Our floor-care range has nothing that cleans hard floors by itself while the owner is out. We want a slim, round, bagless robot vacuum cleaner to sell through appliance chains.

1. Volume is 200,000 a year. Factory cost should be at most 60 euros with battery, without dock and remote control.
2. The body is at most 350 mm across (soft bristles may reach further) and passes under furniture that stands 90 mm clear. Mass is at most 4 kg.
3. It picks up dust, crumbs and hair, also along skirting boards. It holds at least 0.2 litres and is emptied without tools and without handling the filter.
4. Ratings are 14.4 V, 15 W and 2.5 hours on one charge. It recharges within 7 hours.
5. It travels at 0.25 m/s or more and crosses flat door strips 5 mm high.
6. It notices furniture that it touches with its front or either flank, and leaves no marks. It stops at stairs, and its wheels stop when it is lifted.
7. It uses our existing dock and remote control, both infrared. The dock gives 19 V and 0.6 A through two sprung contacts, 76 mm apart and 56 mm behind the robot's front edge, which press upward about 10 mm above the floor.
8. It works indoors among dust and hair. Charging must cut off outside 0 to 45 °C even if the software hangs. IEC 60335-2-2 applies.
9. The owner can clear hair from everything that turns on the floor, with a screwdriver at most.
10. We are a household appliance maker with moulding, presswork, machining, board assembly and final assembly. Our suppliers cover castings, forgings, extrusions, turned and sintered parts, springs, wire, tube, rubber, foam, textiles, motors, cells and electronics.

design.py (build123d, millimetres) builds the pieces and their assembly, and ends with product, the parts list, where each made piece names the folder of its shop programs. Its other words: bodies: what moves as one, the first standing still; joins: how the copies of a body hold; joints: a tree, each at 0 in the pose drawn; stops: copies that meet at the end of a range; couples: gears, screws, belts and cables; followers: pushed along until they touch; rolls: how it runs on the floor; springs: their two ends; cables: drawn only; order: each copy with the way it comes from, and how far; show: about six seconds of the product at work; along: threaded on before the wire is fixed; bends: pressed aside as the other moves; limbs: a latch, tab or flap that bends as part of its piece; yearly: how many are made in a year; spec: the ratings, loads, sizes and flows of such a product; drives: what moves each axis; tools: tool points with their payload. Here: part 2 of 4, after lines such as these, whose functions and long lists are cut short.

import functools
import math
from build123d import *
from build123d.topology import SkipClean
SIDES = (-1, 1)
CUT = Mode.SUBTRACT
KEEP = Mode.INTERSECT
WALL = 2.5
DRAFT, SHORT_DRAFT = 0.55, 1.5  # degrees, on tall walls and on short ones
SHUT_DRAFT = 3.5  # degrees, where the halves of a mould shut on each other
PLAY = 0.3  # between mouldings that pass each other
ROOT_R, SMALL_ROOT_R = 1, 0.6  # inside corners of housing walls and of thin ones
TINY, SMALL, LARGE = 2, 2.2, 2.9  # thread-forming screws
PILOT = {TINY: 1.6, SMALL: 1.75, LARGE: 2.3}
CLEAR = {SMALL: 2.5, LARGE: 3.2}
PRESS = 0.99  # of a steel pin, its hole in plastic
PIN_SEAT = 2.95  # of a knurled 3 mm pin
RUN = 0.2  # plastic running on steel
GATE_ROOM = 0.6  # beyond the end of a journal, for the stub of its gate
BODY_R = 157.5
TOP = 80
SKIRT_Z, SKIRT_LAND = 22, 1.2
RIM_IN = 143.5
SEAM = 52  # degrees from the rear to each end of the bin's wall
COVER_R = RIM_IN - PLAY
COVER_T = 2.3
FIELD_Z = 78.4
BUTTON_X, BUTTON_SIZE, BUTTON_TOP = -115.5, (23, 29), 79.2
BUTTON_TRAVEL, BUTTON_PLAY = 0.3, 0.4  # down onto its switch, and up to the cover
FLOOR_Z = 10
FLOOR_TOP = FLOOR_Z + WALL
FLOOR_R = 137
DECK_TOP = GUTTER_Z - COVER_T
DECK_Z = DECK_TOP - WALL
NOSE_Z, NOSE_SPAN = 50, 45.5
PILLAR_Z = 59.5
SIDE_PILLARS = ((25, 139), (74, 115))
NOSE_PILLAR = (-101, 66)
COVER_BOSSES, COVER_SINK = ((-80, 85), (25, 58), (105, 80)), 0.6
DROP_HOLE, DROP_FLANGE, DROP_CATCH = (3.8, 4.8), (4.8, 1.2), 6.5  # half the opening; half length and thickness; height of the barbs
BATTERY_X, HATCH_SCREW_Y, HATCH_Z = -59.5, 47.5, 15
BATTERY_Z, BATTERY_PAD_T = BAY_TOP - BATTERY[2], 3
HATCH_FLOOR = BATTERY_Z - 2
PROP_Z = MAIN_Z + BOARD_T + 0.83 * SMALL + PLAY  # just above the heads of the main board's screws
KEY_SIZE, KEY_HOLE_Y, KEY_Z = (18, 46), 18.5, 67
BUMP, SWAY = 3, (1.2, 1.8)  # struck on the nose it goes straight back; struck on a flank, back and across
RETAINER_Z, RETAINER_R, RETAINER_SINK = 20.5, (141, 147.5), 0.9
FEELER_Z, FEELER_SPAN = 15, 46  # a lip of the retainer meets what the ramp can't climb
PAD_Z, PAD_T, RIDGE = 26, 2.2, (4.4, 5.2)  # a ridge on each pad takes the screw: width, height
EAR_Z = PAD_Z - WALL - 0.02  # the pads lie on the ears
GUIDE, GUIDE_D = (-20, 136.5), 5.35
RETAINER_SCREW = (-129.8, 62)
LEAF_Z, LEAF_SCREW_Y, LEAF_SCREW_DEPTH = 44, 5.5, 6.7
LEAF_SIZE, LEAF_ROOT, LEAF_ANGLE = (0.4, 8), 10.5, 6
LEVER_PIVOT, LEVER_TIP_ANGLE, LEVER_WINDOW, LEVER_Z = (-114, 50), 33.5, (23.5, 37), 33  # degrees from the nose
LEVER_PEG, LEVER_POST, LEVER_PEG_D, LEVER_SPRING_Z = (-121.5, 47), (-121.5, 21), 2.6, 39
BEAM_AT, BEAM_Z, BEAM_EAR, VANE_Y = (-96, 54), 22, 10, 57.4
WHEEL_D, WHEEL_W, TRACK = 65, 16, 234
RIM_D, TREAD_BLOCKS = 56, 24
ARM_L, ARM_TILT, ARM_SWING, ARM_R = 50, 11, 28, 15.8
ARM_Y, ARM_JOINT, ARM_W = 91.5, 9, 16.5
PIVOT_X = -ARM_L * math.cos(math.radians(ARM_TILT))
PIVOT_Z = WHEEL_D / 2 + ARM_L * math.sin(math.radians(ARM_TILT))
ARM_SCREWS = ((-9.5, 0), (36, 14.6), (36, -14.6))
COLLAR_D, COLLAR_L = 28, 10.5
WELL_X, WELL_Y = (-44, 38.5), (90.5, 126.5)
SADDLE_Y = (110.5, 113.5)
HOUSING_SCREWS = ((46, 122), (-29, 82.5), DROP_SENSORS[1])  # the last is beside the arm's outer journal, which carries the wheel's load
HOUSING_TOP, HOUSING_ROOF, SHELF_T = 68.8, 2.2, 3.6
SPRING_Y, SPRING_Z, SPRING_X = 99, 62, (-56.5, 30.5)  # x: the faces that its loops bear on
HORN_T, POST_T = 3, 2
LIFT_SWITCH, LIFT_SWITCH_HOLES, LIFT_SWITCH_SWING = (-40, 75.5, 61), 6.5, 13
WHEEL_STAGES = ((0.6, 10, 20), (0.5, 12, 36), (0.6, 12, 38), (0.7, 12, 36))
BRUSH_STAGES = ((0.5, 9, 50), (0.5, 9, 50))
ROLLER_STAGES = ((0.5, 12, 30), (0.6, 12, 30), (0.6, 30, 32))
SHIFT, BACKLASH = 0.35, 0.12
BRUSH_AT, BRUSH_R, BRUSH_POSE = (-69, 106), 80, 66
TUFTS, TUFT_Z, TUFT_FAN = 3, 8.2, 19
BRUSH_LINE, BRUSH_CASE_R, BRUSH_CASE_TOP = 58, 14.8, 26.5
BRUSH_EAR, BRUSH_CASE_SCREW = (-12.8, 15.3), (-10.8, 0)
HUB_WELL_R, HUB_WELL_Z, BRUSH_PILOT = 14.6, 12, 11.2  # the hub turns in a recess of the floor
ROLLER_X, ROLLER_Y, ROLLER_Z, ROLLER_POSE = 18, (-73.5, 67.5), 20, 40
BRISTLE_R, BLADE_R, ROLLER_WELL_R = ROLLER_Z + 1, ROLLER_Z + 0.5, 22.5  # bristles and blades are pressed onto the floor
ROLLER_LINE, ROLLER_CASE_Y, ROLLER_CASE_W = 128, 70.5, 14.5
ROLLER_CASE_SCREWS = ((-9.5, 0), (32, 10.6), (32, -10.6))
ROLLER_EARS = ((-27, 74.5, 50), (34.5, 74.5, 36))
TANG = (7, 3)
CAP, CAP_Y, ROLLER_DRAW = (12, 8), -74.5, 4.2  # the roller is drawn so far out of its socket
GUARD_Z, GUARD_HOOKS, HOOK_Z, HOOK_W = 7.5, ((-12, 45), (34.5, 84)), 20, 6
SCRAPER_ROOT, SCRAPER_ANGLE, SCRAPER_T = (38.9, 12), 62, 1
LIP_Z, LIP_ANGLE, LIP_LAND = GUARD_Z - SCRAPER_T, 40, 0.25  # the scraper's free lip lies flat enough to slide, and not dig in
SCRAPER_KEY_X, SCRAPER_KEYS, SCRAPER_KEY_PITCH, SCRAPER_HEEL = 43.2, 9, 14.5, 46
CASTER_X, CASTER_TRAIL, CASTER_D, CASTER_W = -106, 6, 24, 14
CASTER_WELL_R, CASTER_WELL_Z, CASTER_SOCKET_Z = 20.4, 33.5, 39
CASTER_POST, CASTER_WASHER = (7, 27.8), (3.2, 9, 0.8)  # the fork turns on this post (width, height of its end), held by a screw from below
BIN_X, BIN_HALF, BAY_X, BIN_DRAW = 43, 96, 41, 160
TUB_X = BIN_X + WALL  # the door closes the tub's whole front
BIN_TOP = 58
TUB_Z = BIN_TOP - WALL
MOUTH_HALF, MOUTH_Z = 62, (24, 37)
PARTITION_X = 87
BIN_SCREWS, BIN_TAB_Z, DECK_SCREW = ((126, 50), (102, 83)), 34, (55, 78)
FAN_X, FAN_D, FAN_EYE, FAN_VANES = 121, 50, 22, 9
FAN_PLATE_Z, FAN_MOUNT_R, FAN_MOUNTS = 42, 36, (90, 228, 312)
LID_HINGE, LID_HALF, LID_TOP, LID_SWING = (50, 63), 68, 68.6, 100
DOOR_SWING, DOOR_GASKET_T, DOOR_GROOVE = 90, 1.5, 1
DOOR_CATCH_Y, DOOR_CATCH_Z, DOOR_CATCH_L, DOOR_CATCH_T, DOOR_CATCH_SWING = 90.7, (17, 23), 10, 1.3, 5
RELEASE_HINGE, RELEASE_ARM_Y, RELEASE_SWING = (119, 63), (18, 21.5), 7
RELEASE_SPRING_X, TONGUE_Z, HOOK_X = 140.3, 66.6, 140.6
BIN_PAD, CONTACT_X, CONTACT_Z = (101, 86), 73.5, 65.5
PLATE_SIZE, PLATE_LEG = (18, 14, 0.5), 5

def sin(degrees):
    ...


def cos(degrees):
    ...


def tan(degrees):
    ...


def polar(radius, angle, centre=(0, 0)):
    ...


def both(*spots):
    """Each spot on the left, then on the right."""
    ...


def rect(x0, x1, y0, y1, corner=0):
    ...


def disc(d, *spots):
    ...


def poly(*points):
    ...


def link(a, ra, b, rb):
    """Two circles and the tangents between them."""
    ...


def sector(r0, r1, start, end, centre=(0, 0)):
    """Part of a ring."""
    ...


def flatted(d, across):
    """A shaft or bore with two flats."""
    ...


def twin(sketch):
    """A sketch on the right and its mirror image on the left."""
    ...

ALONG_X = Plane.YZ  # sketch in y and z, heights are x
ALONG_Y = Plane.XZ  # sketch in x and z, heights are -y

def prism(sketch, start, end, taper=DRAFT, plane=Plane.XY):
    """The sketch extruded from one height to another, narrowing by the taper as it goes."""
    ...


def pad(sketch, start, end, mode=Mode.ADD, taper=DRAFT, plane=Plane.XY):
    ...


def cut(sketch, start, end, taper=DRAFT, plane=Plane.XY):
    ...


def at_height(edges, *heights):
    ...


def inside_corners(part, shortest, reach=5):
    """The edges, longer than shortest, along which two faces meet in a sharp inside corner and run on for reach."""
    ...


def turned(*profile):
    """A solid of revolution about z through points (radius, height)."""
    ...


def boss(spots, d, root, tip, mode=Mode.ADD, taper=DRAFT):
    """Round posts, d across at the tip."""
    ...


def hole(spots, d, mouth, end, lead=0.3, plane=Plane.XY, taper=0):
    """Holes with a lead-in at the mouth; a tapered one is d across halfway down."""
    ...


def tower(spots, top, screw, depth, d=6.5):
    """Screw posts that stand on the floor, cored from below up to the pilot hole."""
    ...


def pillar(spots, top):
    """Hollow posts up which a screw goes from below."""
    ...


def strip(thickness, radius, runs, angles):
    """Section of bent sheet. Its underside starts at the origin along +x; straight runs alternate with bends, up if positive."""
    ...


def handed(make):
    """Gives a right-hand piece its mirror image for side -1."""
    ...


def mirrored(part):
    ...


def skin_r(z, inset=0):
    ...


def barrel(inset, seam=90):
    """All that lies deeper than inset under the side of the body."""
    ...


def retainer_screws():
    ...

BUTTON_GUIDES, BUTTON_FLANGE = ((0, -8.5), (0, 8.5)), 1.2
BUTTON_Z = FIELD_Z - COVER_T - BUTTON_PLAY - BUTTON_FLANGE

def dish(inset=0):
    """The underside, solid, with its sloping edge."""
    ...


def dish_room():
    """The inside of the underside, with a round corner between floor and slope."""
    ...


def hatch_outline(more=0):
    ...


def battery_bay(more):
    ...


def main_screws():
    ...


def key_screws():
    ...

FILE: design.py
@functools.cache
def make_upper_shell():
    under = FIELD_Z - COVER_T
    rims = twin(sector(RIM_IN + 0.1, RIM_IN + 2.4, SEAM + 1.5, 88.5))
    with BuildPart() as ribs:
        pad(rect(-1, 1, -112, 112) + rect(-62, -60, -105, 105) + rect(58, 60, -102, 102) + rect(88, 90, -78, 78) + rect(-96, -94, -70, 70)
            + twin(rect(-96, 112, 34, 36)) + twin(rect(-62, 90, 70, 72)), DECK_TOP - 1, under - PLAY)
        pad(twin(sector(110, 112, 30, 168)), DECK_TOP - 1, under - PLAY)
    with BuildPart() as shell:
        pad(disc(2 * COVER_R) + twin(sector(140, RIM_IN + 2.4, SEAM + 1.5, 88.5)), DECK_Z, DECK_TOP, taper=0)
        pad(rims, DECK_TOP, TOP - WALL - PLAY)  # closes the gutter under the side walls
        add(ribs.part)
        pad(sector(FLOOR_R - 2.7, FLOOR_R - 0.1, 114, 246), DECK_Z, NOSE_Z + 0.2)
        cut(sector(FLOOR_R - 6, FLOOR_R + 3, 196, 210), NOSE_Z - 1, NOSE_Z + 9)  # the bumper's lead
        for spots, foot in ((main_screws(), PROP_Z), ([(ROLLER_X, 0)], ROLLER_Z + ROLLER_WELL_R + WALL + PLAY)):  # these prop the roof under a foot
            for x, y in spots:
                pad(rect(x - 3, x + 3, y - 0.95, y + 0.95) + rect(x - 0.95, x + 0.95, y - 3, y + 3), DECK_Z, foot)
        pad(twin(rect(BAY_X + 7, 102, BIN_HALF + 0.5, BIN_HALF + 2.8)), DECK_Z, BIN_TOP + PLAY)  # upper guides of the bin
        pad(rect(BAY_X - WALL, BAY_X, -76, 76), DECK_Z, TUB_Z + PLAY)
        boss(both(NOSE_PILLAR), 6.2, DECK_Z + 1, PILLAR_Z)
        boss(both(*SIDE_PILLARS), 6.2, DECK_Z + 1, PILLAR_Z + WALL)
        hole(both(NOSE_PILLAR), PILOT[LARGE], PILLAR_Z, DECK_TOP - 1, taper=DRAFT)
        hole(both(*SIDE_PILLARS), PILOT[LARGE], PILLAR_Z + WALL, DECK_TOP - 1, taper=DRAFT)
        hole(both(*COVER_BOSSES), CLEAR[SMALL], DECK_Z, DECK_TOP)
        hole(both(*COVER_BOSSES), 5, DECK_Z, DECK_Z + COVER_SINK, 0)
        boss(key_screws(), 4.8, DECK_Z + 1, KEY_Z)
        boss(key_screws(), 4.8, DECK_Z + 1, DECK_TOP + 1.5)
        hole(key_screws(), PILOT[SMALL], KEY_Z, DECK_TOP + 2)
        cut(rect(BUTTON_X - 4, BUTTON_X + 4, -4.5, 4.5, 1), DECK_Z, DECK_TOP, 0)
        hole([(BUTTON_X + x, y) for x, y in BUTTON_GUIDES], 2 + PLAY, DECK_TOP, DECK_Z)
        pad(twin(rect(BUTTON_X - 5, BUTTON_X + 5, 13, 14.8)), DECK_TOP - 1, BUTTON_Z - 2 * BUTTON_TRAVEL)  # take a hard push off the switch
        rib = poly((68, DECK_Z + 1), (68, LID_TOP + 0.02), (80, LID_TOP + 0.02), (88, DECK_Z + 0.1), (88, DECK_Z + 1))
        add(prism(rib, -60, 60, 0, ALONG_Y) & prism(twin(rect(60, 95, 44, 46)), DECK_TOP, LID_TOP))  # press the bin's lid onto its gasket
        pad(twin(rect(48, 52, BIN_PAD[1] - 2.4, BIN_PAD[1] + 2.4) - rect(47, 53, BIN_PAD[1] - 0.5, BIN_PAD[1] + 0.5)), DECK_Z, CONTACT_Z - 2.5)  # forks for the fan's leads
        contacts = both((CONTACT_X, BIN_PAD[1]))
        boss(contacts, 5.6, DECK_Z + 1, CONTACT_Z)
        pad(twin(rect(CONTACT_X - 5, CONTACT_X + 4, BIN_PAD[1] + 4.2, BIN_PAD[1] + 5.7)), DECK_Z, CONTACT_Z - 1)  # keeps each leaf straight
        hole(contacts, PILOT[SMALL], CONTACT_Z, DECK_TOP)
        cut(rect(HOOK_X - 5, HOOK_X + 0.2, -6.5, 6.5), DECK_Z, DECK_TOP, 0)  # catch of the bin's release
        fillet(at_height(inside_corners(shell.part, 18), DECK_Z), ROOT_R)
    return shell.part


def make_retainer():
    inner, outer = RETAINER_R
    top = EAR_Z - 2 * PLAY
    with BuildPart() as retainer:
        ends = twin(rect(GUIDE[0] - 14, GUIDE[0] + 8, GUIDE[1] - 4.5, 160) & disc(2 * outer - 1))
        pad(sector(inner, outer, 96, 264) + ends, RETAINER_Z, top, taper=SHORT_DRAFT)
        pad(sector(inner, inner + 2.2, 180 - FEELER_SPAN, 180 + FEELER_SPAN), RETAINER_Z, FEELER_Z, taper=SHORT_DRAFT)
        boss(both(RETAINER_SCREW), 6.9, RETAINER_Z, FEELER_Z, taper=SHORT_DRAFT)  # carries the lip round the screws
        (x, y), r = BRUSH_AT, BRUSH_CASE_R + 0.7  # room for the side brush drives
        cut(twin(link((x - BUMP - 2, y - 2), r, (x - SWAY[0], y + SWAY[1]), r)), top, RETAINER_Z, SHORT_DRAFT)
        boss(retainer_screws(), GUIDE_D, top, PAD_Z, taper=SHORT_DRAFT)
        hole(retainer_screws(), CLEAR[SMALL], PAD_Z, RETAINER_Z, 0, taper=SHORT_DRAFT)
        boss(retainer_screws(), 4.4, FEELER_Z, RETAINER_Z + RETAINER_SINK, CUT, SHORT_DRAFT)
    return retainer.part


LEAF_BEND_R, LEAF_TIP = 3, -45


def leaf_runs():
    """Half of the leaf: flat seat, wing and tip. The wing ends on the bumper's wall."""
    thickness, width = LEAF_SIZE
    reach = skin_r(LEAF_Z - width / 2, WALL) - LEAF_BEND_R - thickness
    root = polar(2 * LEAF_BEND_R + thickness, LEAF_ANGLE - 90, (LEAF_ROOT, FLOOR_R + LEAF_BEND_R + thickness))
    along = root[0] * cos(LEAF_ANGLE) + root[1] * sin(LEAF_ANGLE)
    return LEAF_ROOT, math.sqrt(along ** 2 + reach ** 2 - math.hypot(*root) ** 2) - along, 4


def make_leaf_spring():
    thickness, width = LEAF_SIZE
    with BuildPart() as leaf:
        pad(strip(thickness, LEAF_BEND_R, leaf_runs(), (LEAF_ANGLE, LEAF_TIP)), -width / 2, width / 2, taper=0, plane=ALONG_Y)
        mirror(about=Plane.YZ)
        hole([(s * LEAF_SCREW_Y, 0) for s in SIDES], CLEAR[SMALL], -1, 1, 0)
    return leaf.part


@handed
def make_lever():
    pivot = LEVER_PIVOT
    tip = polar(skin_r(LEVER_Z, WALL) - 2.5, 180 - LEVER_TIP_ANGLE)
    vane = (BEAM_AT[0], VANE_Y)
    with BuildPart() as lever:
        pad(link(pivot, 3.8, tip, 2.5) + link(pivot, 3.7, vane, 2.6) + link(pivot, 3.6, LEVER_PEG, 2.2), LEVER_Z, LEVER_Z + 2.8, taper=0)
        boss([pivot], 8.6, LEVER_Z, LEVER_Z + 6)
        boss([LEVER_PEG], LEVER_PEG_D, LEVER_Z + 1, LEVER_SPRING_Z + 4)
        pad(rect(vane[0] - 0.7, vane[0] + 0.7, vane[1] - 2.2, vane[1] + 2.2), LEVER_Z + 1, BEAM_Z + 4.5)  # breaks the beam
        hole([pivot], 5.35, LEVER_Z, LEVER_Z + 6)
    return lever.part


def make_hatch():
    with BuildPart() as hatch:
        pad(hatch_outline(), FLOOR_Z, HATCH_Z)
        cut(battery_bay(0.9), HATCH_Z, HATCH_FLOOR)
        fillet(at_height(hatch.edges(), HATCH_FLOOR), SMALL_ROOT_R)
        for side in SIDES:
            cut(rect(BATTERY_X - 5, BATTERY_X + 5, side * (HATCH_SCREW_Y - 4.5), side * (HATCH_SCREW_Y + 4), 3), FLOOR_Z, FLOOR_TOP, 0)
        hole(both((BATTERY_X, HATCH_SCREW_Y)), CLEAR[LARGE], FLOOR_TOP, HATCH_Z)
    return hatch.part


def make_battery_pad():
    return sheet_piece(rect(-10, 10, -30, 30, 3), BATTERY_PAD_T)


def scraper_x(z):
    """The slope that the scraper lies on."""
    return SCRAPER_ROOT[0] - (SCRAPER_ROOT[1] - z) / tan(SCRAPER_ANGLE)


def lip_face_x(z):
    """The front face of the scraper's free lip."""
    return scraper_x(LIP_Z) - SCRAPER_T / sin(SCRAPER_ANGLE) - (LIP_Z - z) / tan(LIP_ANGLE)


def scraper_keys(mode):
    """Dovetail studs of the scraper, which fill holes in the guard's rear flange."""
    spots = [(SCRAPER_KEY_X, (k - SCRAPER_KEYS // 2) * SCRAPER_KEY_PITCH) for k in range(SCRAPER_KEYS)]
    boss(spots, 1.8, FLOOR_Z - PLAY, GUARD_Z, mode, 12)


def hook_window(x, y):
    return twin(rect(x - 3.8, x + 3.8, y - 0.15, y + 1.6))


def make_guard():
    left, right = ROLLER_Y[0] - 0.3, ROLLER_Y[1] + 0.3
    root_x, lip_x = SCRAPER_ROOT[0], scraper_x(GUARD_Z)
    with BuildPart() as guard:
        pad(rect(-19, BAY_X, -88, 88, 3) - rect(ROLLER_X - 11, ROLLER_X + 11, ROLLER_CASE_Y - 0.4, 90)
            - rect(ROLLER_X - 19, lip_x, left, right, 2) - rect(ROLLER_X, root_x, -MOUTH_HALF - 1, MOUTH_HALF + 1), GUARD_Z, FLOOR_Z, taper=0)
        cut(twin(rect(-20, -16.5, 36, 54)), FLOOR_Z, FLOOR_Z - 1.2, 0)  # for a fingernail
        ramp = poly((lip_x, GUARD_Z), (BAY_X, GUARD_Z), (BAY_X, FLOOR_Z), (BAY_X - 0.2, MOUTH_Z[0]), (root_x + 0.3, MOUTH_Z[0]), SCRAPER_ROOT)
        add(prism(ramp, -70, 70, 0, ALONG_Y) & prism(rect(30, 50, -MOUTH_HALF - 1.1, MOUTH_HALF + 1.1), GUARD_Z, 30))
        pad(rect(BAY_X - 1, SCRAPER_HEEL, -MOUTH_HALF - 1, MOUTH_HALF + 1), GUARD_Z, FLOOR_Z - PLAY, taper=0)
        scraper_keys(CUT)
        back = CAP_Y - CAP[1] - 0.2  # cradle and back stop of the roller's cap
        pad(rect(ROLLER_X - 5.8, ROLLER_X + 5.8, back - 2.2, back), FLOOR_Z, ROLLER_Z + 2)
        for side in SIDES:
            pad(rect(ROLLER_X + side * 3.8, ROLLER_X + side * 5.8, back - 1, CAP_Y - 0.5), FLOOR_Z, ROLLER_Z - CAP[0] / 2)
        for x, y in GUARD_HOOKS:  # their barbs slope at 45 degrees, so that a pull lets them go
            cut(hook_window(x, y), GUARD_Z, FLOOR_Z, 0)
            for side in SIDES:
                hook = poly(*[(side * (y + a), z) for a, z in ((-1.45, FLOOR_Z), (-0.15, FLOOR_Z), (0.05, HOOK_Z - 0.1), (0.75, HOOK_Z + 0.6),
                                                               (0.75, HOOK_Z + 1), (-0.2, HOOK_Z + 3), (-1, HOOK_Z + 3))])
                add(prism(hook, x - 4, x + 4, 0, ALONG_X) & prism(rect(x - HOOK_W / 2, x + HOOK_W / 2, -99, 99), FLOOR_Z, 30, SHUT_DRAFT))
    return guard.part


def sheet_piece(outline, thickness):
    with BuildPart() as piece:
        pad(outline, 0, thickness, taper=0)
    return piece.part


def make_scraper():
    """Moulded round the guard's rear bar. Its edge rides on the floor."""
    across, lip_across, top = SCRAPER_T / sin(SCRAPER_ANGLE), SCRAPER_T / sin(LIP_ANGLE), SCRAPER_ROOT[1]
    knee, edge = lip_face_x(LIP_Z), lip_face_x(LIP_LAND)
    section = poly((knee, LIP_Z), (edge, LIP_LAND), (edge, 0), (lip_face_x(0) + lip_across, 0), (knee + lip_across, LIP_Z), (SCRAPER_HEEL - 0.5, LIP_Z),
                   (SCRAPER_HEEL - 0.4, GUARD_Z), (scraper_x(GUARD_Z), GUARD_Z), SCRAPER_ROOT, (scraper_x(top) - across, top))
    with BuildPart() as scraper:
        pad(section, -MOUTH_HALF, MOUTH_HALF, taper=0, plane=ALONG_Y)
        scraper_keys(Mode.ADD)
    return scraper.part


def make_sensor_housing():
    """Opaque, with a port for the lamp and one for the receiver. The sensor sits between two plates, and two free arms carry the barbs."""
    (a, b), (long, thick) = DROP_HOLE, DROP_FLANGE
    with BuildPart() as housing:
        pad(rect(-long, long, 0.1 - b, b - 0.1, 0.6), -thick, 0, taper=0)
        hole(both((0, 1.6)), 2.4, -thick, 0, 0)
        for side in SIDES:
            pad(rect(side * 2.5, side * (a - 0.1), -3.2, 3.2), 0, 6)
            arm = poly(*[(side * (b + y), z) for y, z in ((-1.23, 0), (-0.1, 0), (-0.19, DROP_CATCH + 2.5), (-1.14, DROP_CATCH + 2.5))])
            barb = poly(*[(side * (b + y), z) for y, z in ((-0.6, DROP_CATCH), (0.4, DROP_CATCH), (0.38, DROP_CATCH + 0.4), (-0.6, DROP_CATCH + 2.4))])
            add(prism(arm, -3, 3, 0, ALONG_X) & prism(rect(-1.9, 1.9, -10, 10), 0, 10))
            pad(barb, -1.1, 1.1, taper=0, plane=ALONG_X)
    return housing.part


PLATE_BEND_R, PLATE_RELIEF = 0.5, 0.8


def plate_runs(set_over):
    """Half of a contact plate: face, leg and, once it is set, the tab bent over."""
    length, width, thickness = PLATE_SIZE
    face = length / 2 - thickness - PLATE_BEND_R
    leg, toe = WALL - 2 * PLATE_BEND_R + 0.1, 2.5
    return (face, leg, toe) if set_over else (face, leg + math.pi / 2 * (PLATE_BEND_R + thickness / 2) + toe)


def make_contact_plate(set_over=True):
    length, width, thickness = PLATE_SIZE
    runs = plate_runs(set_over)
    with BuildPart() as plate:
        pad(strip(thickness, PLATE_BEND_R, runs, (90, 90)[:len(runs) - 1]), -PLATE_LEG / 2, PLATE_LEG / 2, taper=0, plane=ALONG_Y)
        mirror(about=Plane.YZ)
        pad(rect(PLATE_RELIEF - runs[0], runs[0] - PLATE_RELIEF, -width / 2, width / 2, 1), 0, thickness, taper=0)
    return plate.part


CONTACT_SIZE, CONTACT_BEND_R, CONTACT_ANGLES = (0.3, 8), 1.5, (-20, 55)
CONTACT_HOLES, LEAD_HOLE = (6, 1.6), 1.2  # along the foot: for the screw and for the lead


def contact_runs():
    """Foot, arm and tip of a leaf that feeds the fan; its knee lies on the bin's plate."""
    thickness, slope = CONTACT_SIZE[0], -CONTACT_ANGLES[0]
    drop = CONTACT_Z - thickness - BIN_TOP - PLATE_SIZE[2]
    return 11, (drop - (2 * CONTACT_BEND_R + thickness) * (1 - cos(slope))) / sin(slope), 5


def make_contact_leaf():
    thickness, width = CONTACT_SIZE
    with BuildPart() as leaf:
        pad(strip(thickness, CONTACT_BEND_R, contact_runs(), CONTACT_ANGLES), -width / 2, width / 2, taper=0, plane=ALONG_Y)
        for x, size in zip(CONTACT_HOLES, (CLEAR[SMALL], LEAD_HOLE)):
            hole([(x, 0)], size, -1, 1, 0)
    return leaf.part


FORK_Z = CASTER_WELL_Z - 6.8


def axle_keyhole():
    """The roller pulls out with its axle, past a barb on a slit leg."""
    x, z, r = CASTER_TRAIL, CASTER_D / 2, PIN_SEAT / 2
    throat = poly((x - r + 0.02, z), (x + 1, z), (x + 1, z - 1.4), (x + 2.6, z - 5), (x - r - 0.6, z - 5))
    return disc(PIN_SEAT, (x, z)) + throat + rect(x - 0.1, x + 0.9, z, z + 9, 0.45)


def make_caster_fork():
    axle = (CASTER_TRAIL, CASTER_D / 2)
    inner = CASTER_W / 2 + 0.4
    with BuildPart() as fork:
        pad(disc(29), FORK_Z, FORK_Z + WALL, taper=0)
        boss([(0, 0)], 12, FORK_Z + WALL, CASTER_WELL_Z)
        cheek = poly((-9.5, FORK_Z + 0.5), (axle[0] - 4, axle[1] - 3.2), (axle[0] + 3, axle[1] - 3.2), (axle[0] + 3.4, FORK_Z + 0.5))
        for side in SIDES:
            add(prism(cheek, -15, 15, 0, ALONG_Y) & prism(rect(-15, 15, side * (inner - 0.15), side * (inner + 2.9)), FORK_Z + 1.5, 5))
        cut(disc(CASTER_WASHER[1] + 0.6), FORK_Z, CASTER_POST[1] + RUN)  # the washer is sunk, clear of the roller
        hole([(0, 0)], CASTER_POST[0] + RUN + 0.05, CASTER_WELL_Z, FORK_Z, 1.2, taper=DRAFT)  # its lead-in clears the round root of the post
        cut(axle_keyhole(), -15, 15, 0, ALONG_Y)
    return fork.part


def make_caster_roller():
    r, half = CASTER_D / 2, CASTER_W / 2
    with BuildPart() as roller:
        with BuildSketch(Plane.XZ):
            with BuildLine():
                ThreePointArc((r - 1.2, -half), (r, 0), (r - 1.2, half))
                Polyline((r - 1.2, half), (r - 2.6, half), (r - 2.8, 1), (3.6, 1), (3.4, half), (1.6, half), (1.6, -half),
                         (3.4, -half), (3.6, -1), (r - 2.8, -1), (r - 2.6, -half), (r - 1.2, -half))
            make_face()
        revolve(axis=Axis.Z)
        fillet(inside_corners(roller.part, 10), ROOT_R)
    return roller.part


# Gears and their cases. A case's z runs from the motor's face outward, its x toward the output
def tip_radius(module, count, shift):
    return module * (count / 2 + 1 + shift - 0.15 * (shift > 0))


def teeth(module, count, shift):
    """Involute gear of 20 degrees with a tooth on +x. Pinions are shifted out; wheels give the backlash."""
    pitch = module * count / 2
    base, root, tip = pitch * cos(20), pitch - module * (1.25 - shift), tip_radius(module, count, shift)
    thick = module * (math.pi / 2 + 2 * shift * tan(20)) - BACKLASH * (shift <= 0)
    involute = lambda a: math.tan(a) - a
    half = lambda r: math.degrees(thick / 2 / pitch + involute(math.radians(20)) - involute(math.acos(base / max(r, base))))
    radii = (root, (max(root, base) + tip) / 2 - 0.15 * module, tip)
    edges = []
    for k in range(count):
        at = 360 * k / count
        for side in SIDES:
            edges.append(Edge.make_three_point_arc(*[polar(r, at + side * half(r)) for r in radii]))
        edges.append(Edge.make_line(polar(tip, at - half(tip)), polar(tip, at + half(tip))))
        edges.append(Edge.make_line(polar(root, at + half(root)), polar(root, at + 360 / count - half(root))))
    return Face(Wire(edges))


def pinion_of(stage):
    return teeth(stage[0], stage[1], SHIFT if stage[1] < 17 else -SHIFT)


def wheel_of(stage):
    return teeth(stage[0], stage[2], -SHIFT if stage[1] < 17 else SHIFT)


def spacing(stage):
    return stage[0] * (stage[1] + stage[2]) / 2


def in_line(stages):
    return [(sum(map(spacing, stages[:k])), 0) for k in range(len(stages) + 1)]

def arm_shafts():
    """The middle cluster lies above the line, to shorten the arm."""
    first, second, third, fourth = map(spacing, WHEEL_STAGES)
    span = ARM_L - first - fourth
    along = (second ** 2 - third ** 2 + span ** 2) / (2 * span)
    return [(0, 0), (first, 0), (first + along, math.sqrt(second ** 2 - along ** 2)), (ARM_L - fourth, 0), (ARM_L, 0)]


def meshed(frame, shafts, stages, last):
    """Places of a train's gears, from the motor to the output, each turned so that its teeth mesh with the next."""
    angles = [last]
    for (module, pinion, wheel), a, b in zip(stages[::-1], shafts[-2::-1], shafts[::-1]):
        line = math.degrees(math.atan2(a[1] - b[1], a[0] - b[0]))
        angles.insert(0, line + 180 + (180 + (line - angles[0]) * wheel) / pinion)
    return [frame * Location((*shaft, 0), (0, 0, angle)) for shaft, angle in zip(shafts, angles)]


def cluster(wheel, wheel_z, pinion, pinion_z, pin):
    with BuildPart() as gear:
        pad(wheel_of(wheel), *wheel_z, taper=0)
        pad(pinion_of(pinion), *pinion_z, taper=0)
        hole([(0, 0)], pin + RUN, 0, 20, 0)
    return gear.part


# Stage, bore and faces. The brass pinions are pressed on with the shaft's tail on an anvil; the wheel's is acetal, which spares the encoder
PINIONS = {"wheel": (WHEEL_STAGES[0], 1.97, (3.4, 7.4)), "brush": (BRUSH_STAGES[0], 2, (2.4, 5.8)), "roller": (ROLLER_STAGES[0], 2.3, (2.8, 6.4))}


def pinion(name):
    stage, shaft, (low, high) = PINIONS[name]
    with BuildPart() as gear:
        pad(pinion_of(stage), low, high, taper=0)
        hole([(0, 0)], shaft, low, high, 0)
    return gear.part


def make_wheel_pinion():
    return pinion("wheel")


def make_brush_pinion():
    return pinion("brush")


def make_roller_pinion():
    return pinion("roller")


ARM_GEARS_Z = (3.7, 12.5)


def make_first_gear():
    low, high = ARM_GEARS_Z
    with BuildPart() as gear:
        pad(wheel_of(WHEEL_STAGES[0]), low, low + 2.6, taper=0)
        pad(disc(7.8), low + 2.6, high - 3.6, taper=SHORT_DRAFT)
        pad(pinion_of(WHEEL_STAGES[1]), high - 3.6, high, taper=0)
        boss([(0, 0)], 2 + RUN / 2, high, low, CUT)
    return gear.part


def make_second_gear():
    low, high = ARM_GEARS_Z
    return cluster(WHEEL_STAGES[1], (high - 3.4, high), WHEEL_STAGES[2], (low, high - 3.4), 2)


def make_third_gear():
    low, high = ARM_GEARS_Z
    return cluster(WHEEL_STAGES[2], (low, low + 3.6), WHEEL_STAGES[3], (low + 3.6, high), 2)


AXLE_D, AXLE_END, AXLE_FLATS, AXLE_Z, AXLE_GEAR_W = 7.9, 7.7, 6, (21.2, 27.5), 4.6


def make_axle_gear():
    low, high = ARM_GEARS_Z
    with BuildPart() as gear:
        pad(wheel_of(WHEEL_STAGES[3]), high - AXLE_GEAR_W, high, taper=0)
        cut(disc(19) - disc(8.4), high, high - 2.2, SHORT_DRAFT)
        pad(disc(7), high - AXLE_GEAR_W, low, taper=SHORT_DRAFT)
        pad(disc(5), low, 1 + GATE_ROOM, taper=SHORT_DRAFT)
        pad(disc(AXLE_D + 0.05), high, AXLE_Z[0])
        pad(flatted(AXLE_END, AXLE_FLATS), *AXLE_Z, taper=1)
        hole([(0, 0)], PILOT[LARGE], AXLE_Z[1], AXLE_Z[1] - 9)
        boss([(0, 0)], 2.1, 1, AXLE_Z[1] - 10.5, CUT, 1)
    return gear.part


def case_half(outline, room, joint, face, wall, taper=SHORT_DRAFT):
    """A dish from the joint to its outer face, with a round corner inside."""
    floor = face + math.copysign(wall, joint - face)
    hollow = prism(room, joint, floor, taper).solid()
    pad(outline, joint, face, taper=taper)
    add(hollow.fillet(SMALL_ROOT_R, at_height(hollow.edges(), floor)), mode=CUT)


def arm_outline(inset):
    ears = disc(2 * (4.3 - inset), *ARM_SCREWS[1:]) if not inset else []
    return link((0, 0), ARM_R - inset, (ARM_L, 0), ARM_R - inset) + disc(2 * (12.1 - inset), arm_shafts()[2]) + ears


def arm_room(inset):
    return arm_outline(inset) - disc(2 * (1.4 + inset / 2), *ARM_SCREWS[1:])


def on_arm(x, z, swing=0):
    """A point given from the pivot, in the arm's own axes."""
    return polar(math.hypot(x, z), math.degrees(math.atan2(z, x)) + ARM_TILT + swing)


def motor_seat(boss_d, spread, screw, wall):
    hole([(0, 0)], boss_d + 0.1, 0, wall)
    hole([(0, -spread / 2), (0, spread / 2)], screw + 0.3, 0, wall, 0)


HORN_Z, FINGER_Z = SPRING_Y - ARM_Y - HORN_T / 2, 3.2 - COLLAR_L
FINGER_X = LIFT_SWITCH[0] - 4.8  # with the wheel hanging: 0.9 past the switch's click, and 0.7 short of its case


def arm_finger():
    face = FINGER_X - PIVOT_X
    return poly(*[on_arm(x, z, ARM_SWING) for x, z in ((face - 5, 12.2), (face, 12.2), (face, 23.7), (face - 3.5, 23.7))])


@functools.cache
def left_arm_base():
    pins = arm_shafts()[1:4]
    hook_x, hook_z = SPRING_X[0] - PIVOT_X, SPRING_Z - PIVOT_Z
    with BuildPart() as base:
        case_half(arm_outline(0), arm_room(2), ARM_JOINT, 0, 2, DRAFT)
        pad(arm_outline(1.05) - arm_outline(1.95) - disc(7.5, *ARM_SCREWS[1:]), ARM_JOINT, ARM_JOINT + 1, taper=0)  # lip against dust
        pad(disc(COLLAR_D), 0.5, -COLLAR_L)  # inner journal, round the motor
        cut(disc(WHEEL_MOTOR[0] + 0.45), -COLLAR_L, 0)
        motor_seat(WHEEL_MOTOR[2], WHEEL_MOTOR[4], 3, 2)
        boss(pins, 4.6, 1, ARM_GEARS_Z[0] - 0.2)
        boss([(ARM_L, 0)], 8.4, 1, ARM_GEARS_Z[0] - 0.2)
        boss(ARM_SCREWS[:1], 5, 1, ARM_JOINT)
        hole(pins, 2 * PRESS, ARM_GEARS_Z[0] - 0.2, 0.9)
        hole([(ARM_L, 0)], 5 + RUN, ARM_GEARS_Z[0] - 0.2, 1)
        hole(ARM_SCREWS, PILOT[SMALL], ARM_JOINT, 3)
        fillet(inside_corners(base.part, 50), SMALL_ROOT_R)  # in the collar
        horn = ((-3, -9), (5, -6), (3.4, -3.7), (3.4, 1), (1.6, 2.6), (-0.7, 2.4), (0, 0.7), (0, -0.7))  # the spring's loop lies in its notch
        pad(poly(*[on_arm(hook_x + x, hook_z + z) for x, z in horn]) - arm_outline(1.2), HORN_Z, HORN_Z + HORN_T, taper=0)
        pad(arm_finger() - disc(COLLAR_D - 1.5), FINGER_Z - 3, FINGER_Z, taper=0)  # works the lift switch
    return base.part


@functools.cache
def left_arm_lid():
    pins = arm_shafts()[1:4]
    seat = ARM_GEARS_Z[1] + 0.2
    with BuildPart() as lid:
        case_half(arm_outline(0), arm_room(2), ARM_JOINT, ARM_W, 2, DRAFT)
        cut(arm_outline(0.95) - disc(7.1, *ARM_SCREWS[1:]), ARM_JOINT, ARM_JOINT + 1.1, 0)
        boss(pins, 4.6, ARM_W - 1, seat)
        boss(ARM_SCREWS[:1], 5, ARM_W - 1, ARM_JOINT)
        boss([(0, 0)], 7.6, ARM_W - 1, seat - 1)  # holds the pivot pin
        boss([(0, 0)], 7.6, ARM_W - 1, SADDLE_Y[0] - ARM_Y - 0.1)
        boss([(ARM_L, 0)], 15.5, ARM_W - 1, seat + 8)
        boss([(ARM_L, 0)], 15.5, ARM_W - 1, seat)
        hole(pins, 2 + RUN / 2, seat, ARM_W - 1)  # the base sets the pins apart, and these only steady them
        hole([(0, 0)], 4 * PRESS, SADDLE_Y[0] - ARM_Y - 0.1, seat - 1)
        hole([(ARM_L, 0)], 11.95, seat + 8, seat)  # sintered bush 8 x 12 x 8
        hole(ARM_SCREWS, CLEAR[SMALL], ARM_W, ARM_JOINT, 0)
    return lid.part


def make_arm_base(side):
    return left_arm_base() if side < 0 else mirrored(left_arm_base())


def make_arm_lid(side):
    return left_arm_lid() if side < 0 else mirrored(left_arm_lid())


def rim_profile():
    """The face that the tyre is moulded onto, with a bead that keys it."""
    r, half = RIM_D / 2, WHEEL_W / 2
    return (r - 0.1, -half), (r, -1), (r + 0.9, -1), (r + 0.9, 1), (r, 1), (r - 0.1, half)


def make_wheel():
    r, low = RIM_D / 2, TRACK / 2 - WHEEL_W / 2 - ARM_Y
    middle, high = low + WHEEL_W / 2, low + WHEEL_W
    with BuildPart() as wheel:
        add(turned((0, middle - 1.2), (r - 2.5, middle - 1.2), (r - 2.2, low), *[(radius, middle + z) for radius, z in rim_profile()],
                   (r - 2.2, high), (r - 2.5, middle + 1.2), (0, middle + 1.2)))
        for angle in range(0, 180, 60):  # spokes
            pad(Rot(0, 0, angle) * rect(1.5 - r, r - 1.5, -0.9, 0.9) - disc(10), middle, AXLE_Z[1] + 1.5, taper=0)
        boss([(0, 0)], 12, middle, AXLE_Z[0])
        boss([(0, 0)], 12, middle, AXLE_Z[1] + 2.2)
        cut(flatted(AXLE_END + 0.1, AXLE_FLATS + 0.1), *AXLE_Z, 1)
        hole([(0, 0)], CLEAR[LARGE], AXLE_Z[1], high, 0)
        fillet(inside_corners(wheel.part, 15, 3), ROOT_R)
    return wheel.part


def make_tyre():
    r, half = WHEEL_D / 2, WHEEL_W / 2
    pitch = 360 / TREAD_BLOCKS
    with BuildPart() as tyre:
        add(turned(*rim_profile(), (r - 0.1, half), (r, 0.6), (r, -0.6), (r - 0.1, -half)))
        for row, side in enumerate(SIDES):  # two staggered rows of blocks
            with BuildSketch(mode=Mode.PRIVATE) as gaps:
                with PolarLocations(r, TREAD_BLOCKS, row * pitch / 2):
                    Rectangle(3.2, 3)
            cut(gaps.sketch, side * half, side * 0.6)
    return tyre.part


def housing_outline(inset):
    (front, rear), (inner, outer) = WELL_X, WELL_Y
    nose, wall = PIVOT_X - ARM_R - 3.3 + inset, WALL - inset
    step = SADDLE_Y[1] - inset
    return poly((nose, inner - wall), (rear + wall, inner - wall), (rear + wall, outer + wall), (front - wall, outer + wall),
                (front - wall, step), (nose, step))


def housing_cutaway():
    """Where the housing stands on the chassis's walls. Only its nose hangs lower, and the ends of that lean."""
    plan = rect(PIVOT_X - 5, BODY_R, 100, BODY_R) + rect(PIVOT_X - COLLAR_D / 2 - RUN, BODY_R, 0, 100)
    return prism(plan, PIVOT_Z, 20, -SHUT_DRAFT)


def housing_openings():
    """What the chassis's walls and the arm's journals take from the wheel housing."""
    with BuildPart() as openings:
        add(housing_cutaway())
        pad(disc(COLLAR_D + RUN, (PIVOT_X, PIVOT_Z)), -WELL_Y[0] + WALL + 0.3, -WELL_Y[0] - 1, taper=0, plane=ALONG_Y)
        pad(disc(4 + RUN, (PIVOT_X, PIVOT_Z)), -SADDLE_Y[0] + 1, -SADDLE_Y[1] - 1, taper=0, plane=ALONG_Y)
    return openings.part


def lift_switch_screws():
    return [(LIFT_SWITCH[0] + 1.7, LIFT_SWITCH[1] + s * LIFT_SWITCH_HOLES / 2) for s in SIDES]


def lift_switch_shelf():
    x, y, z = LIFT_SWITCH
    return rect(x - 1.2, x + 4.6, y - 6.4, WELL_Y[0] - 1.2)


@handed
def make_wheel_housing():
    inner, z = WELL_Y[0], LIFT_SWITCH[2]
    with BuildPart() as housing:
        pad(housing_outline(0), BRUSH_CASE_TOP + 0.5, HOUSING_TOP)
        cut(housing_outline(2.3), BRUSH_CASE_TOP + 0.5, HOUSING_TOP - HOUSING_ROOF)
        pad(rect(-1.4, 1.4, inner - 1, SPRING_Y - 4.2), HOUSING_TOP - 1, WHEEL_D / 2 + ARM_R / cos(ARM_TILT) + 0.2)  # upper stop of the arm
        add(housing_openings(), mode=CUT)
        fillet(inside_corners(housing.part, 12, 3), ROOT_R)
        rear, front, side = HOUSING_SCREWS
        ears = link(rear, 4.2, (rear[0] - 6, rear[1]), 4.2) + link(side, 3.4, (side[0] + 6, side[1]), 3.4) + link(front, 4, (front[0], inner), 4)
        pad(ears - housing_outline(1.5), PIVOT_Z, PIVOT_Z + WALL, taper=0)
        hole(HOUSING_SCREWS, CLEAR[LARGE], PIVOT_Z + WALL, PIVOT_Z)
        pad(lift_switch_shelf(), z - SHELF_T, z, taper=0)
        boss(lift_switch_screws(), 5, z - 1, z - 7.8)
        hole(lift_switch_screws(), PILOT[TINY], z, z - 7.8, taper=DRAFT)
        slot = rect(SPRING_X[0] - 4.5, SPRING_X[1] + 3.5, SPRING_Y - 3.9, SPRING_Y + 3.9, 2)  # the spring goes in here; the upper shell covers it
        cut(slot, HOUSING_TOP, HOUSING_TOP - WALL, 0)
    return housing.part


BRUSH_SHAFTS = in_line(BRUSH_STAGES)
BRUSH_JOINT, BRUSH_CASE_W, BRUSH_WALL = 6, BRUSH_CASE_TOP - HUB_WELL_Z - WALL, 1.4
BRUSH_GEARS_Z = (3, 9.2)
BRUSH_EARS = both(BRUSH_EAR)
BRUSH_SHAFT_D, BRUSH_FLATS, BRUSH_SHAFT_Z = 6, 4.5, (14, 17)
FELT_T = 1


def brush_frame(side):
    x, y = polar(-BRUSH_SHAFTS[-1][0], BRUSH_LINE, BRUSH_AT)
    return Plane((x, side * y, BRUSH_CASE_TOP), (cos(BRUSH_LINE), side * sin(BRUSH_LINE), 0), (0, 0, -1)).location


def brush_screws():
    return [tuple((brush_frame(side) * Pos(*ear)).position)[:2] for side in SIDES for ear in BRUSH_EARS]


def brush_case(inset):
    return link(BRUSH_SHAFTS[0], BRUSH_CASE_R - inset, BRUSH_SHAFTS[-1], BRUSH_CASE_R - inset)


def brush_ears():
    return twin(link(BRUSH_EAR, 3.2, (BRUSH_EAR[0] * 0.65, BRUSH_EAR[1] * 0.65), 4.5)) - brush_case(0.7)


def make_brush_base():
    with BuildPart() as base:
        case_half(brush_case(0), brush_case(BRUSH_WALL), BRUSH_JOINT, 0, 1.6)
        chamfer(base.faces().sort_by(Axis.Z)[0].edges(), 1.2)  # the hanging wheel arm passes here
        pad(brush_ears(), BRUSH_JOINT, BRUSH_JOINT - 2, taper=SHORT_DRAFT)
        motor_seat(BRUSH_MOTOR[2], BRUSH_MOTOR[4], 2.5, 1.6)
        boss(BRUSH_SHAFTS[1:2], 4, 1, BRUSH_GEARS_Z[0] - 0.2)
        boss(BRUSH_SHAFTS[2:], 3.2, 1, BRUSH_GEARS_Z[0] - 0.2)
        pad(disc(5.6, BRUSH_CASE_SCREW) + rect(0.8 - BRUSH_CASE_R, BRUSH_CASE_SCREW[0], -2.8, 2.8), 1, BRUSH_JOINT, taper=SHORT_DRAFT)
        hole([BRUSH_CASE_SCREW], PILOT[SMALL], BRUSH_JOINT, 0.9)
        hole(BRUSH_SHAFTS[1:], 1.5 * PRESS, BRUSH_GEARS_Z[0] - 0.2, 0.9, 0.2)
        hole(BRUSH_EARS, CLEAR[SMALL], 0, BRUSH_JOINT, 0)
    return base.part


def make_brush_lid():
    seat = BRUSH_GEARS_Z[1] + 0.2
    with BuildPart() as lid:
        case_half(brush_case(0), brush_case(BRUSH_WALL), BRUSH_JOINT, BRUSH_CASE_W, 1.6)
        pad(brush_ears(), BRUSH_JOINT, BRUSH_JOINT + 2, taper=SHORT_DRAFT)
        boss(BRUSH_SHAFTS[1:2], 4, BRUSH_CASE_W - 1, seat)
        boss(BRUSH_SHAFTS[2:], 10, BRUSH_CASE_W - 1, seat)
        boss(BRUSH_SHAFTS[2:], BRUSH_PILOT, BRUSH_CASE_W - 1, BRUSH_SHAFT_Z[0] - FELT_T, taper=SHORT_DRAFT)  # plain bearing, and pilot in the chassis
        boss([BRUSH_CASE_SCREW], 6.8, BRUSH_CASE_W - 1, BRUSH_JOINT, taper=SHORT_DRAFT)
        boss([BRUSH_CASE_SCREW], 4.5, BRUSH_CASE_W, BRUSH_JOINT + 2, CUT, SHORT_DRAFT)
        hole(BRUSH_SHAFTS[1:2], 1.55, seat, BRUSH_CASE_W - 0.9, 0.2)
        hole(BRUSH_SHAFTS[2:], BRUSH_SHAFT_D + RUN, seat, BRUSH_SHAFT_Z[0])
        hole([*BRUSH_EARS, BRUSH_CASE_SCREW], CLEAR[SMALL], BRUSH_JOINT, BRUSH_JOINT + 2, 0)
    return lid.part


def make_brush_cluster():
    low, high = BRUSH_GEARS_Z
    return cluster(BRUSH_STAGES[0], (low, low + 2.5), BRUSH_STAGES[1], (low + 2.5, high), 1.5)


def make_brush_gear():
    high = BRUSH_GEARS_Z[1]
    with BuildPart() as gear:
        pad(wheel_of(BRUSH_STAGES[1]), high - 3, high, taper=0)
        pad(disc(BRUSH_SHAFT_D), high, BRUSH_SHAFT_Z[0], taper=0)
        pad(flatted(BRUSH_SHAFT_D, BRUSH_FLATS), *BRUSH_SHAFT_Z)
        hole([(0, 0)], 1.5 + RUN, high - 3, high + 0.3, 0)
        hole([(0, 0)], PILOT[SMALL], BRUSH_SHAFT_Z[1], high + 1.9)
    return gear.part


def make_felt_washer():
    return sheet_piece(disc(BRUSH_PILOT - 0.2) - disc(BRUSH_SHAFT_D + PLAY), FELT_T)


HUB_TOP = BRUSH_CASE_TOP - BRUSH_SHAFT_Z[0]
HUB_WEB = 1.2
HUB_SEAT = BRUSH_CASE_TOP - BRUSH_SHAFT_Z[1] - HUB_WEB
TUFT_D, TUFT_ROOT, SLEEVE_R = 3, 8, 13.5
HUB_D, HUB_UNDER = 10.5, TUFT_Z - 1


def spokes():
    return [ALONG_X.rotated((0, 0, 360 * k / TUFTS)) for k in range(TUFTS)]


def arch(width):
    """Section of an arm of the hub, or of the channel under it."""
    return (disc(width, (0, TUFT_Z)) + rect(-width / 2, width / 2, 0, TUFT_Z)) & rect(-width, width, HUB_UNDER, TOP)


def make_brush_hub():
    with BuildPart() as hub:
        pad(disc(24), HUB_UNDER, TUFT_Z + 1, taper=0)
        boss([(0, 0)], HUB_D, TUFT_Z, HUB_TOP)
        boss([(0, 0)], HUB_D, TUFT_Z, HUB_UNDER - 1)
        boss([(0, 0)], 4.6, HUB_UNDER - 1, HUB_SEAT, CUT, SHORT_DRAFT)  # the screw's head is sunk
        for spoke in spokes():
            pad(arch(TUFT_D + 2.6), TUFT_ROOT - 1.5, SLEEVE_R, taper=0, plane=spoke)
            cut(arch(TUFT_D + 0.1), TUFT_ROOT - 0.2, SLEEVE_R, 0, spoke)
        cut(flatted(BRUSH_SHAFT_D + 0.1, BRUSH_FLATS + 0.1), HUB_TOP, HUB_SEAT + HUB_WEB)
        hole([(0, 0)], CLEAR[SMALL], HUB_SEAT, HUB_TOP, 0)
    return hub.part


ROLLER_SHAFTS = in_line(ROLLER_STAGES)
ROLLER_JOINT, ROLLER_GEARS_Z = 7.5, (3.2, 11)


def roller_frame():
    x, z = polar(ROLLER_SHAFTS[-1][0], ROLLER_LINE, (ROLLER_X, ROLLER_Z))
    return Plane((x, ROLLER_CASE_Y, z), (-cos(ROLLER_LINE), 0, -sin(ROLLER_LINE)), (0, 1, 0)).location


def roller_case(inset):
    ears = disc(7.4, *ROLLER_CASE_SCREWS[1:])
    outline = link(ROLLER_SHAFTS[0], 14.8 - inset, ROLLER_SHAFTS[-1], 12.5 - inset)
    return outline - disc(5, *ROLLER_CASE_SCREWS[1:]) if inset else outline + ears


def make_roller_base():
    seat = ROLLER_GEARS_Z[0] - 0.2
    with BuildPart() as ears:
        for (x, y, z), reach in zip(ROLLER_EARS, (10, -20)):
            plan = rect(x - math.copysign(3.6, reach), x + reach, z - 0.03, z + WALL + 0.03)
            pad(plan, -ROLLER_CASE_Y - ROLLER_JOINT, -ROLLER_CASE_Y - 0.3, plane=ALONG_Y)
            hole([(x, y)], CLEAR[LARGE], z - 1, z + 4, 0)
    with BuildPart() as base:
        add(roller_frame().inverse() * ears.part)
        cut(roller_case(1), 0, ROLLER_JOINT, 0)
        case_half(roller_case(0), roller_case(1.9), ROLLER_JOINT, 0, 2)
        motor_seat(ROLLER_MOTOR[2], ROLLER_MOTOR[4], 2.5, 2)
        boss(ROLLER_SHAFTS[1:2], 4.6, 1, seat)
        boss(ROLLER_SHAFTS[2:3], 5, 1, seat + 3.5)
        boss(ROLLER_SHAFTS[3:], 15, 1, seat + 3.5, taper=SHORT_DRAFT)
        boss(ROLLER_CASE_SCREWS[:1], 5, 1, ROLLER_JOINT, taper=SHORT_DRAFT)
        hole(ROLLER_SHAFTS[1:2], 2 * PRESS, seat, 0.9)
        hole(ROLLER_SHAFTS[2:3], 2 * PRESS, seat + 3.5, 0.9)
        boss(ROLLER_SHAFTS[3:], 11 + RUN, seat + 3.5, 0, CUT, 1)
        hole(ROLLER_CASE_SCREWS, PILOT[SMALL], ROLLER_JOINT, 0.9, taper=1)
    return base.part


def make_roller_lid():
    seat = ROLLER_GEARS_Z[1] + 0.2
    with BuildPart() as lid:
        case_half(roller_case(0), roller_case(1.9), ROLLER_JOINT, ROLLER_CASE_W, 2)
        boss(ROLLER_SHAFTS[1:3], 4.6, ROLLER_CASE_W - 1, seat)
        boss(ROLLER_SHAFTS[3:], 7.5, ROLLER_CASE_W - 1, seat)
        boss(ROLLER_CASE_SCREWS[:1], 5, ROLLER_CASE_W - 1, ROLLER_JOINT, taper=SHORT_DRAFT)
        hole(ROLLER_SHAFTS[1:3], 2.05, seat, ROLLER_CASE_W - 1)
        hole(ROLLER_SHAFTS[3:], 4 + RUN, seat, ROLLER_CASE_W - 1)
        boss(ROLLER_CASE_SCREWS, CLEAR[SMALL] - 0.1, ROLLER_JOINT, ROLLER_CASE_W, CUT, 1)
    return lid.part


def make_roller_cluster():
    low, high = ROLLER_GEARS_Z
    return cluster(ROLLER_STAGES[0], (low, low + 3), ROLLER_STAGES[1], (low + 3, high), 2)


def make_roller_idler():
    low, high = ROLLER_GEARS_Z
    with BuildPart() as gear:
        pad(wheel_of(ROLLER_STAGES[1]), low + 3.5, high, taper=0)
        cut(disc(12.5) - disc(5.5), high, high - 2, 0)
        hole([(0, 0)], 2 + RUN, 0, high, 0)
    return gear.part


def make_socket_gear():
    low, high = ROLLER_GEARS_Z
    with BuildPart() as gear:
        pad(wheel_of(ROLLER_STAGES[2]), low + 3.5, high, taper=0)
        cut(disc(14.5) - disc(6), high, high - 2, 0)
        pad(disc(11), low + 3.5, 0.1, taper=0)
        pad(disc(4), high - 1, ROLLER_CASE_W - 1 - GATE_ROOM, taper=0)
        cut(rect(-TANG[0] / 2 - 0.2, TANG[0] / 2 + 0.2, -TANG[1] / 2 - 0.15, TANG[1] / 2 + 0.15), 0.1, 6.8)
    return gear.part


STRIP_W, STRIP_Z = 3, (1.2, 6.5)
FLANGE_T, CORE_END, CORE_D = 1.8, 9, 7.5
FIN_R, FIN_T, BLADE_T, BLADE_ROOT = 12, 2.4, 1, 7
BLADE_KEYS, BLADE_KEY_D, COLLAR_Y = 12, 2.4, (ROLLER_Y[0] + 3, ROLLER_Y[0] + 7)


def blade_keys():
    """Holes through the fins, which the blades' rubber fills."""
    first, last = ROLLER_Y[0] + 7, ROLLER_Y[1] - 7
    return [(side * (BLADE_ROOT + FIN_R) / 2, first + k * (last - first) / (BLADE_KEYS - 1)) for side in SIDES for k in range(BLADE_KEYS)]


def make_roller_core():
    """Built along y, with its two bristle grooves up and down."""
    left, right = ROLLER_Y
    half = STRIP_W / 2
    with BuildPart() as core:
        for side in SIDES:
            pad(rect(-half - 2.2, half + 2.2, left + CORE_END, right - 1), 0, side * 8)
        pad(rect(-FIN_R, FIN_R, left + 1, right - 1), -FIN_T / 2, FIN_T / 2, taper=0)  # fins that carry the blades
        hole(blade_keys(), BLADE_KEY_D, -FIN_T / 2, FIN_T / 2, 0)
        pad(disc(CORE_D), -left, -left - CORE_END - 1, taper=0, plane=ALONG_Y)
        for y0 in (left, right - FLANGE_T):  # flanges against hair
            for side in SIDES:
                add(prism(disc(28), -y0 + 1, -y0 - 3, 0, ALONG_Y) & prism(rect(-15, 15, y0, y0 + FLANGE_T), 0, side * 15))
        pad(rect(-TANG[0] / 2, TANG[0] / 2, right - 1, ROLLER_CASE_Y + 4), -TANG[1] / 2, TANG[1] / 2, taper=0)
        fillet(inside_corners(core.part, 50), ROOT_R)
        fillet(inside_corners(core.part, 6).filter_by(GeomType.LINE), SMALL_ROOT_R)  # where fins and tang meet the flanges
        for side in SIDES:
            cut(rect(-half - 0.12, half + 0.12, left + CORE_END + 2, right - 3), side * 8, side * STRIP_Z[0])
        hole([(0, 0)], PIN_SEAT, -left, -left - 8, plane=ALONG_Y)
    return core.part


def make_roller_blade():
    """Both blades, moulded round the core's fins in one shot; a collar at the idle end feeds them."""
    half, tip = FIN_T / 2 + BLADE_T, BLADE_T / 2
    section = poly((BLADE_ROOT, -half), (FIN_R + 0.5, -half), (FIN_R + 2, -tip), (BLADE_R, -tip), (BLADE_R, tip), (FIN_R + 2, tip),
                   (FIN_R + 0.5, half), (BLADE_ROOT, half))
    with BuildPart() as blade:
        pad(section, -COLLAR_Y[0], 3 - ROLLER_Y[1], taper=0, plane=ALONG_Y)
        mirror(about=Plane.YZ)
        pad(disc(CORE_D + 2 * BLADE_T) + rect(-FIN_R, FIN_R, -half, half) - disc(CORE_D - 1), -COLLAR_Y[0], -COLLAR_Y[1], taper=0, plane=ALONG_Y)
        add(make_roller_core(), mode=CUT)
    return blade.part


def make_roller_cap():
    size, long = CAP
    with BuildPart() as cap:
        pad(rect(-size / 2, size / 2, -size / 2, size / 2, 1.5), 0, long, taper=0)
        hole([(0, 0)], 5.9, 0, 4)  # sintered bush 3 x 6 x 4
        hole([(0, 0)], 3.6, 4, long - 1, 0)
    return cap.part


# The bin, ahead of its rear wall and release
TUB_SIDE = BIN_HALF - WALL - 0.6


def make_bin_tub():
    outside = rect(TUB_X, 200, -BIN_HALF, BIN_HALF)
    room = rect(BIN_X, 210, WALL - BIN_HALF, BIN_HALF - WALL)
    bead = TUB_X + DOOR_CATCH_L
    with BuildPart() as envelope:
        add(dish())
        add(barrel(WALL + PLAY, 180) & prism(disc(400), SKIRT_Z - PLAY, TOP, 0))
    with BuildPart() as tub:
        pad(outside, TUB_Z, FLOOR_Z)
        add(envelope.part, mode=KEEP)
        add(prism(room, TUB_Z, FLOOR_TOP) & (dish_room() + prism(disc(400), SKIRT_Z - PLAY, TOP, 0)), mode=CUT)
        cut(twin(rect(100, 130, TUB_SIDE, BIN_HALF + 1)) - disc(2 * skin_r(SKIRT_Z - PLAY, WALL + PLAY)), FLOOR_Z, SKIRT_Z - PLAY, 0)
        pad(rect(PARTITION_X, PARTITION_X + WALL, 1.5 - BIN_HALF, BIN_HALF - 1.5), FLOOR_TOP - 1, TUB_Z)
        pad(twin(poly((bead - 5, BIN_HALF - 2), (bead - 1.2, DOOR_CATCH_Y + 0.1), (bead - 0.4, DOOR_CATCH_Y + 0.1), (bead + 0.6, BIN_HALF - 2))),
            FLOOR_TOP - 0.1, DOOR_CATCH_Z[1] + 3)  # the door's barbs catch behind these
        cut(rect(BIN_X, TUB_X + 5, -12, 12, 2), FLOOR_Z, FLOOR_Z + 1.1, 0)  # for a fingernail
        pillar(both(*BIN_SCREWS), BIN_TAB_Z)
        tower(both(DECK_SCREW), TUB_Z, LARGE, 8, 6)
        fillet(inside_corners(tub.part, 26), ROOT_R)
        fillet(at_height(inside_corners(tub.part, 6), FLOOR_TOP), SMALL_ROOT_R)  # at the feet of the posts
    return tub.part


def door_frame():
    """The door's outer face, which leans with the tub's draft: its x is the robot's y, and its z points into the bin."""
    return Location((BIN_X, 0, TUB_Z), (0, -DRAFT, 0)) * Pos(0, 0, -TUB_Z) * ALONG_X.location


def door_seal(more):
    """The gasket lies against the ends of the tub's walls and floor, and the deck's edge."""
    half, low, high = BIN_HALF - 1.4, FLOOR_Z + 1.2, BIN_TOP - 1.2
    return [(-half - out, half + out, low - out, high + out, 1.5) for out in (more, -3 - more)]


DOOR_EAR_Y = (LID_HALF + 4.2, LID_HALF + 7)
DOOR_HINGE = (LID_HINGE[1] - (LID_HINGE[0] - BIN_X) * sin(DRAFT), LID_HINGE[0] - BIN_X + (LID_HINGE[1] - TUB_Z) * sin(DRAFT))  # in the door's y and z


def make_bin_door():
    foot = BIN_HALF - (BIN_TOP - FLOOR_Z) * tan(DRAFT)
    (up, deep), heel, barb = DOOR_HINGE, LID_HINGE[1] - BIN_TOP, WALL + DOOR_CATCH_L
    ear = poly((BIN_TOP + PLAY, WALL), (up + 3, WALL), (up + 2.9, deep + heel), (up, deep + heel), (up - 3.2, deep + 2.5))
    tabs = [rect(side * (LID_HALF + 1), side * (LID_HALF + 12), BIN_TOP - 1, up + 3) for side in SIDES]
    with BuildPart() as door:
        pad(poly((-foot, FLOOR_Z), (foot, FLOOR_Z), (BIN_HALF, BIN_TOP), (-BIN_HALF, BIN_TOP)) + tabs, WALL, 0, taper=3)
        for side in SIDES:  # backs the root of each ear
            pad(rect(side * (LID_HALF + 1.3), side * (LID_HALF + 11.7), MOUTH_Z[1] + 9, up + 2.7), 0, -1.3, taper=3)
        outer, inner = door_seal(0.1)
        cut(rect(*outer) - rect(*inner), WALL, WALL - DOOR_GROOVE, 0)
        cut(rect(-MOUTH_HALF, MOUTH_HALF, *MOUTH_Z, 2), 0, WALL, 0)
        for side in SIDES:
            y0, y1 = (side * y for y in DOOR_EAR_Y)
            add(prism(ear, -BIN_HALF, BIN_HALF, 0, ALONG_X) & prism(rect(y0, y1, BIN_TOP - 1, TOP), WALL, 20))  # its heel stops the open door
            hole([DOOR_HINGE], 2 + RUN, y1, y0, 0, ALONG_X)
            arm = poly(*[(side * (DOOR_CATCH_Y + y), z) for y, z in ((-DOOR_CATCH_T - 0.1, WALL - 0.1), (0, WALL - 0.1), (0, barb - 0.9), (0.7, barb - 0.3),
                                                                     (0.7, barb + 0.3), (-0.3, barb + 2.2), (0.1 - DOOR_CATCH_T, barb + 2.2))])
            add(prism(arm, 0, -BIN_TOP, 0, ALONG_Y) & prism(rect(-BIN_HALF, BIN_HALF, *DOOR_CATCH_Z), WALL - 0.1, 20))
    return door.part


def make_door_gasket():
    outer, inner = door_seal(0)
    return sheet_piece(rect(*outer) - rect(*inner), DOOR_GASKET_T)


def fan_mounts():
    return [polar(FAN_MOUNT_R, angle, (FAN_X, 0)) for angle in FAN_MOUNTS]


GROMMET = (9.5, 7, 4.5, 1.5)  # across its lips, in the plate, bore, each of its three layers
MOUNT_Z = (FAN_PLATE_Z - GROMMET[3], FAN_PLATE_Z + 2 * GROMMET[3])


def lug(hinge, y0, y1, r):
    x, z = hinge
    eye = disc(2 * r, hinge) + poly((x - r - 0.3, BIN_TOP - 1), (x + r + 0.3, BIN_TOP - 1), (x + r, z), (x - r, z))
    return prism(eye, -y0 + math.copysign(1, y1), -y1 - math.copysign(1, y1), 0, ALONG_Y) & prism(rect(0, 200, y0, y1), BIN_TOP - 1, TOP)


LID_LUG_Y = (LID_HALF + 0.2, LID_HALF + 4)
RELEASE_LUG_Y = (RELEASE_ARM_Y[1] + 0.2, RELEASE_ARM_Y[1] + 4.5)
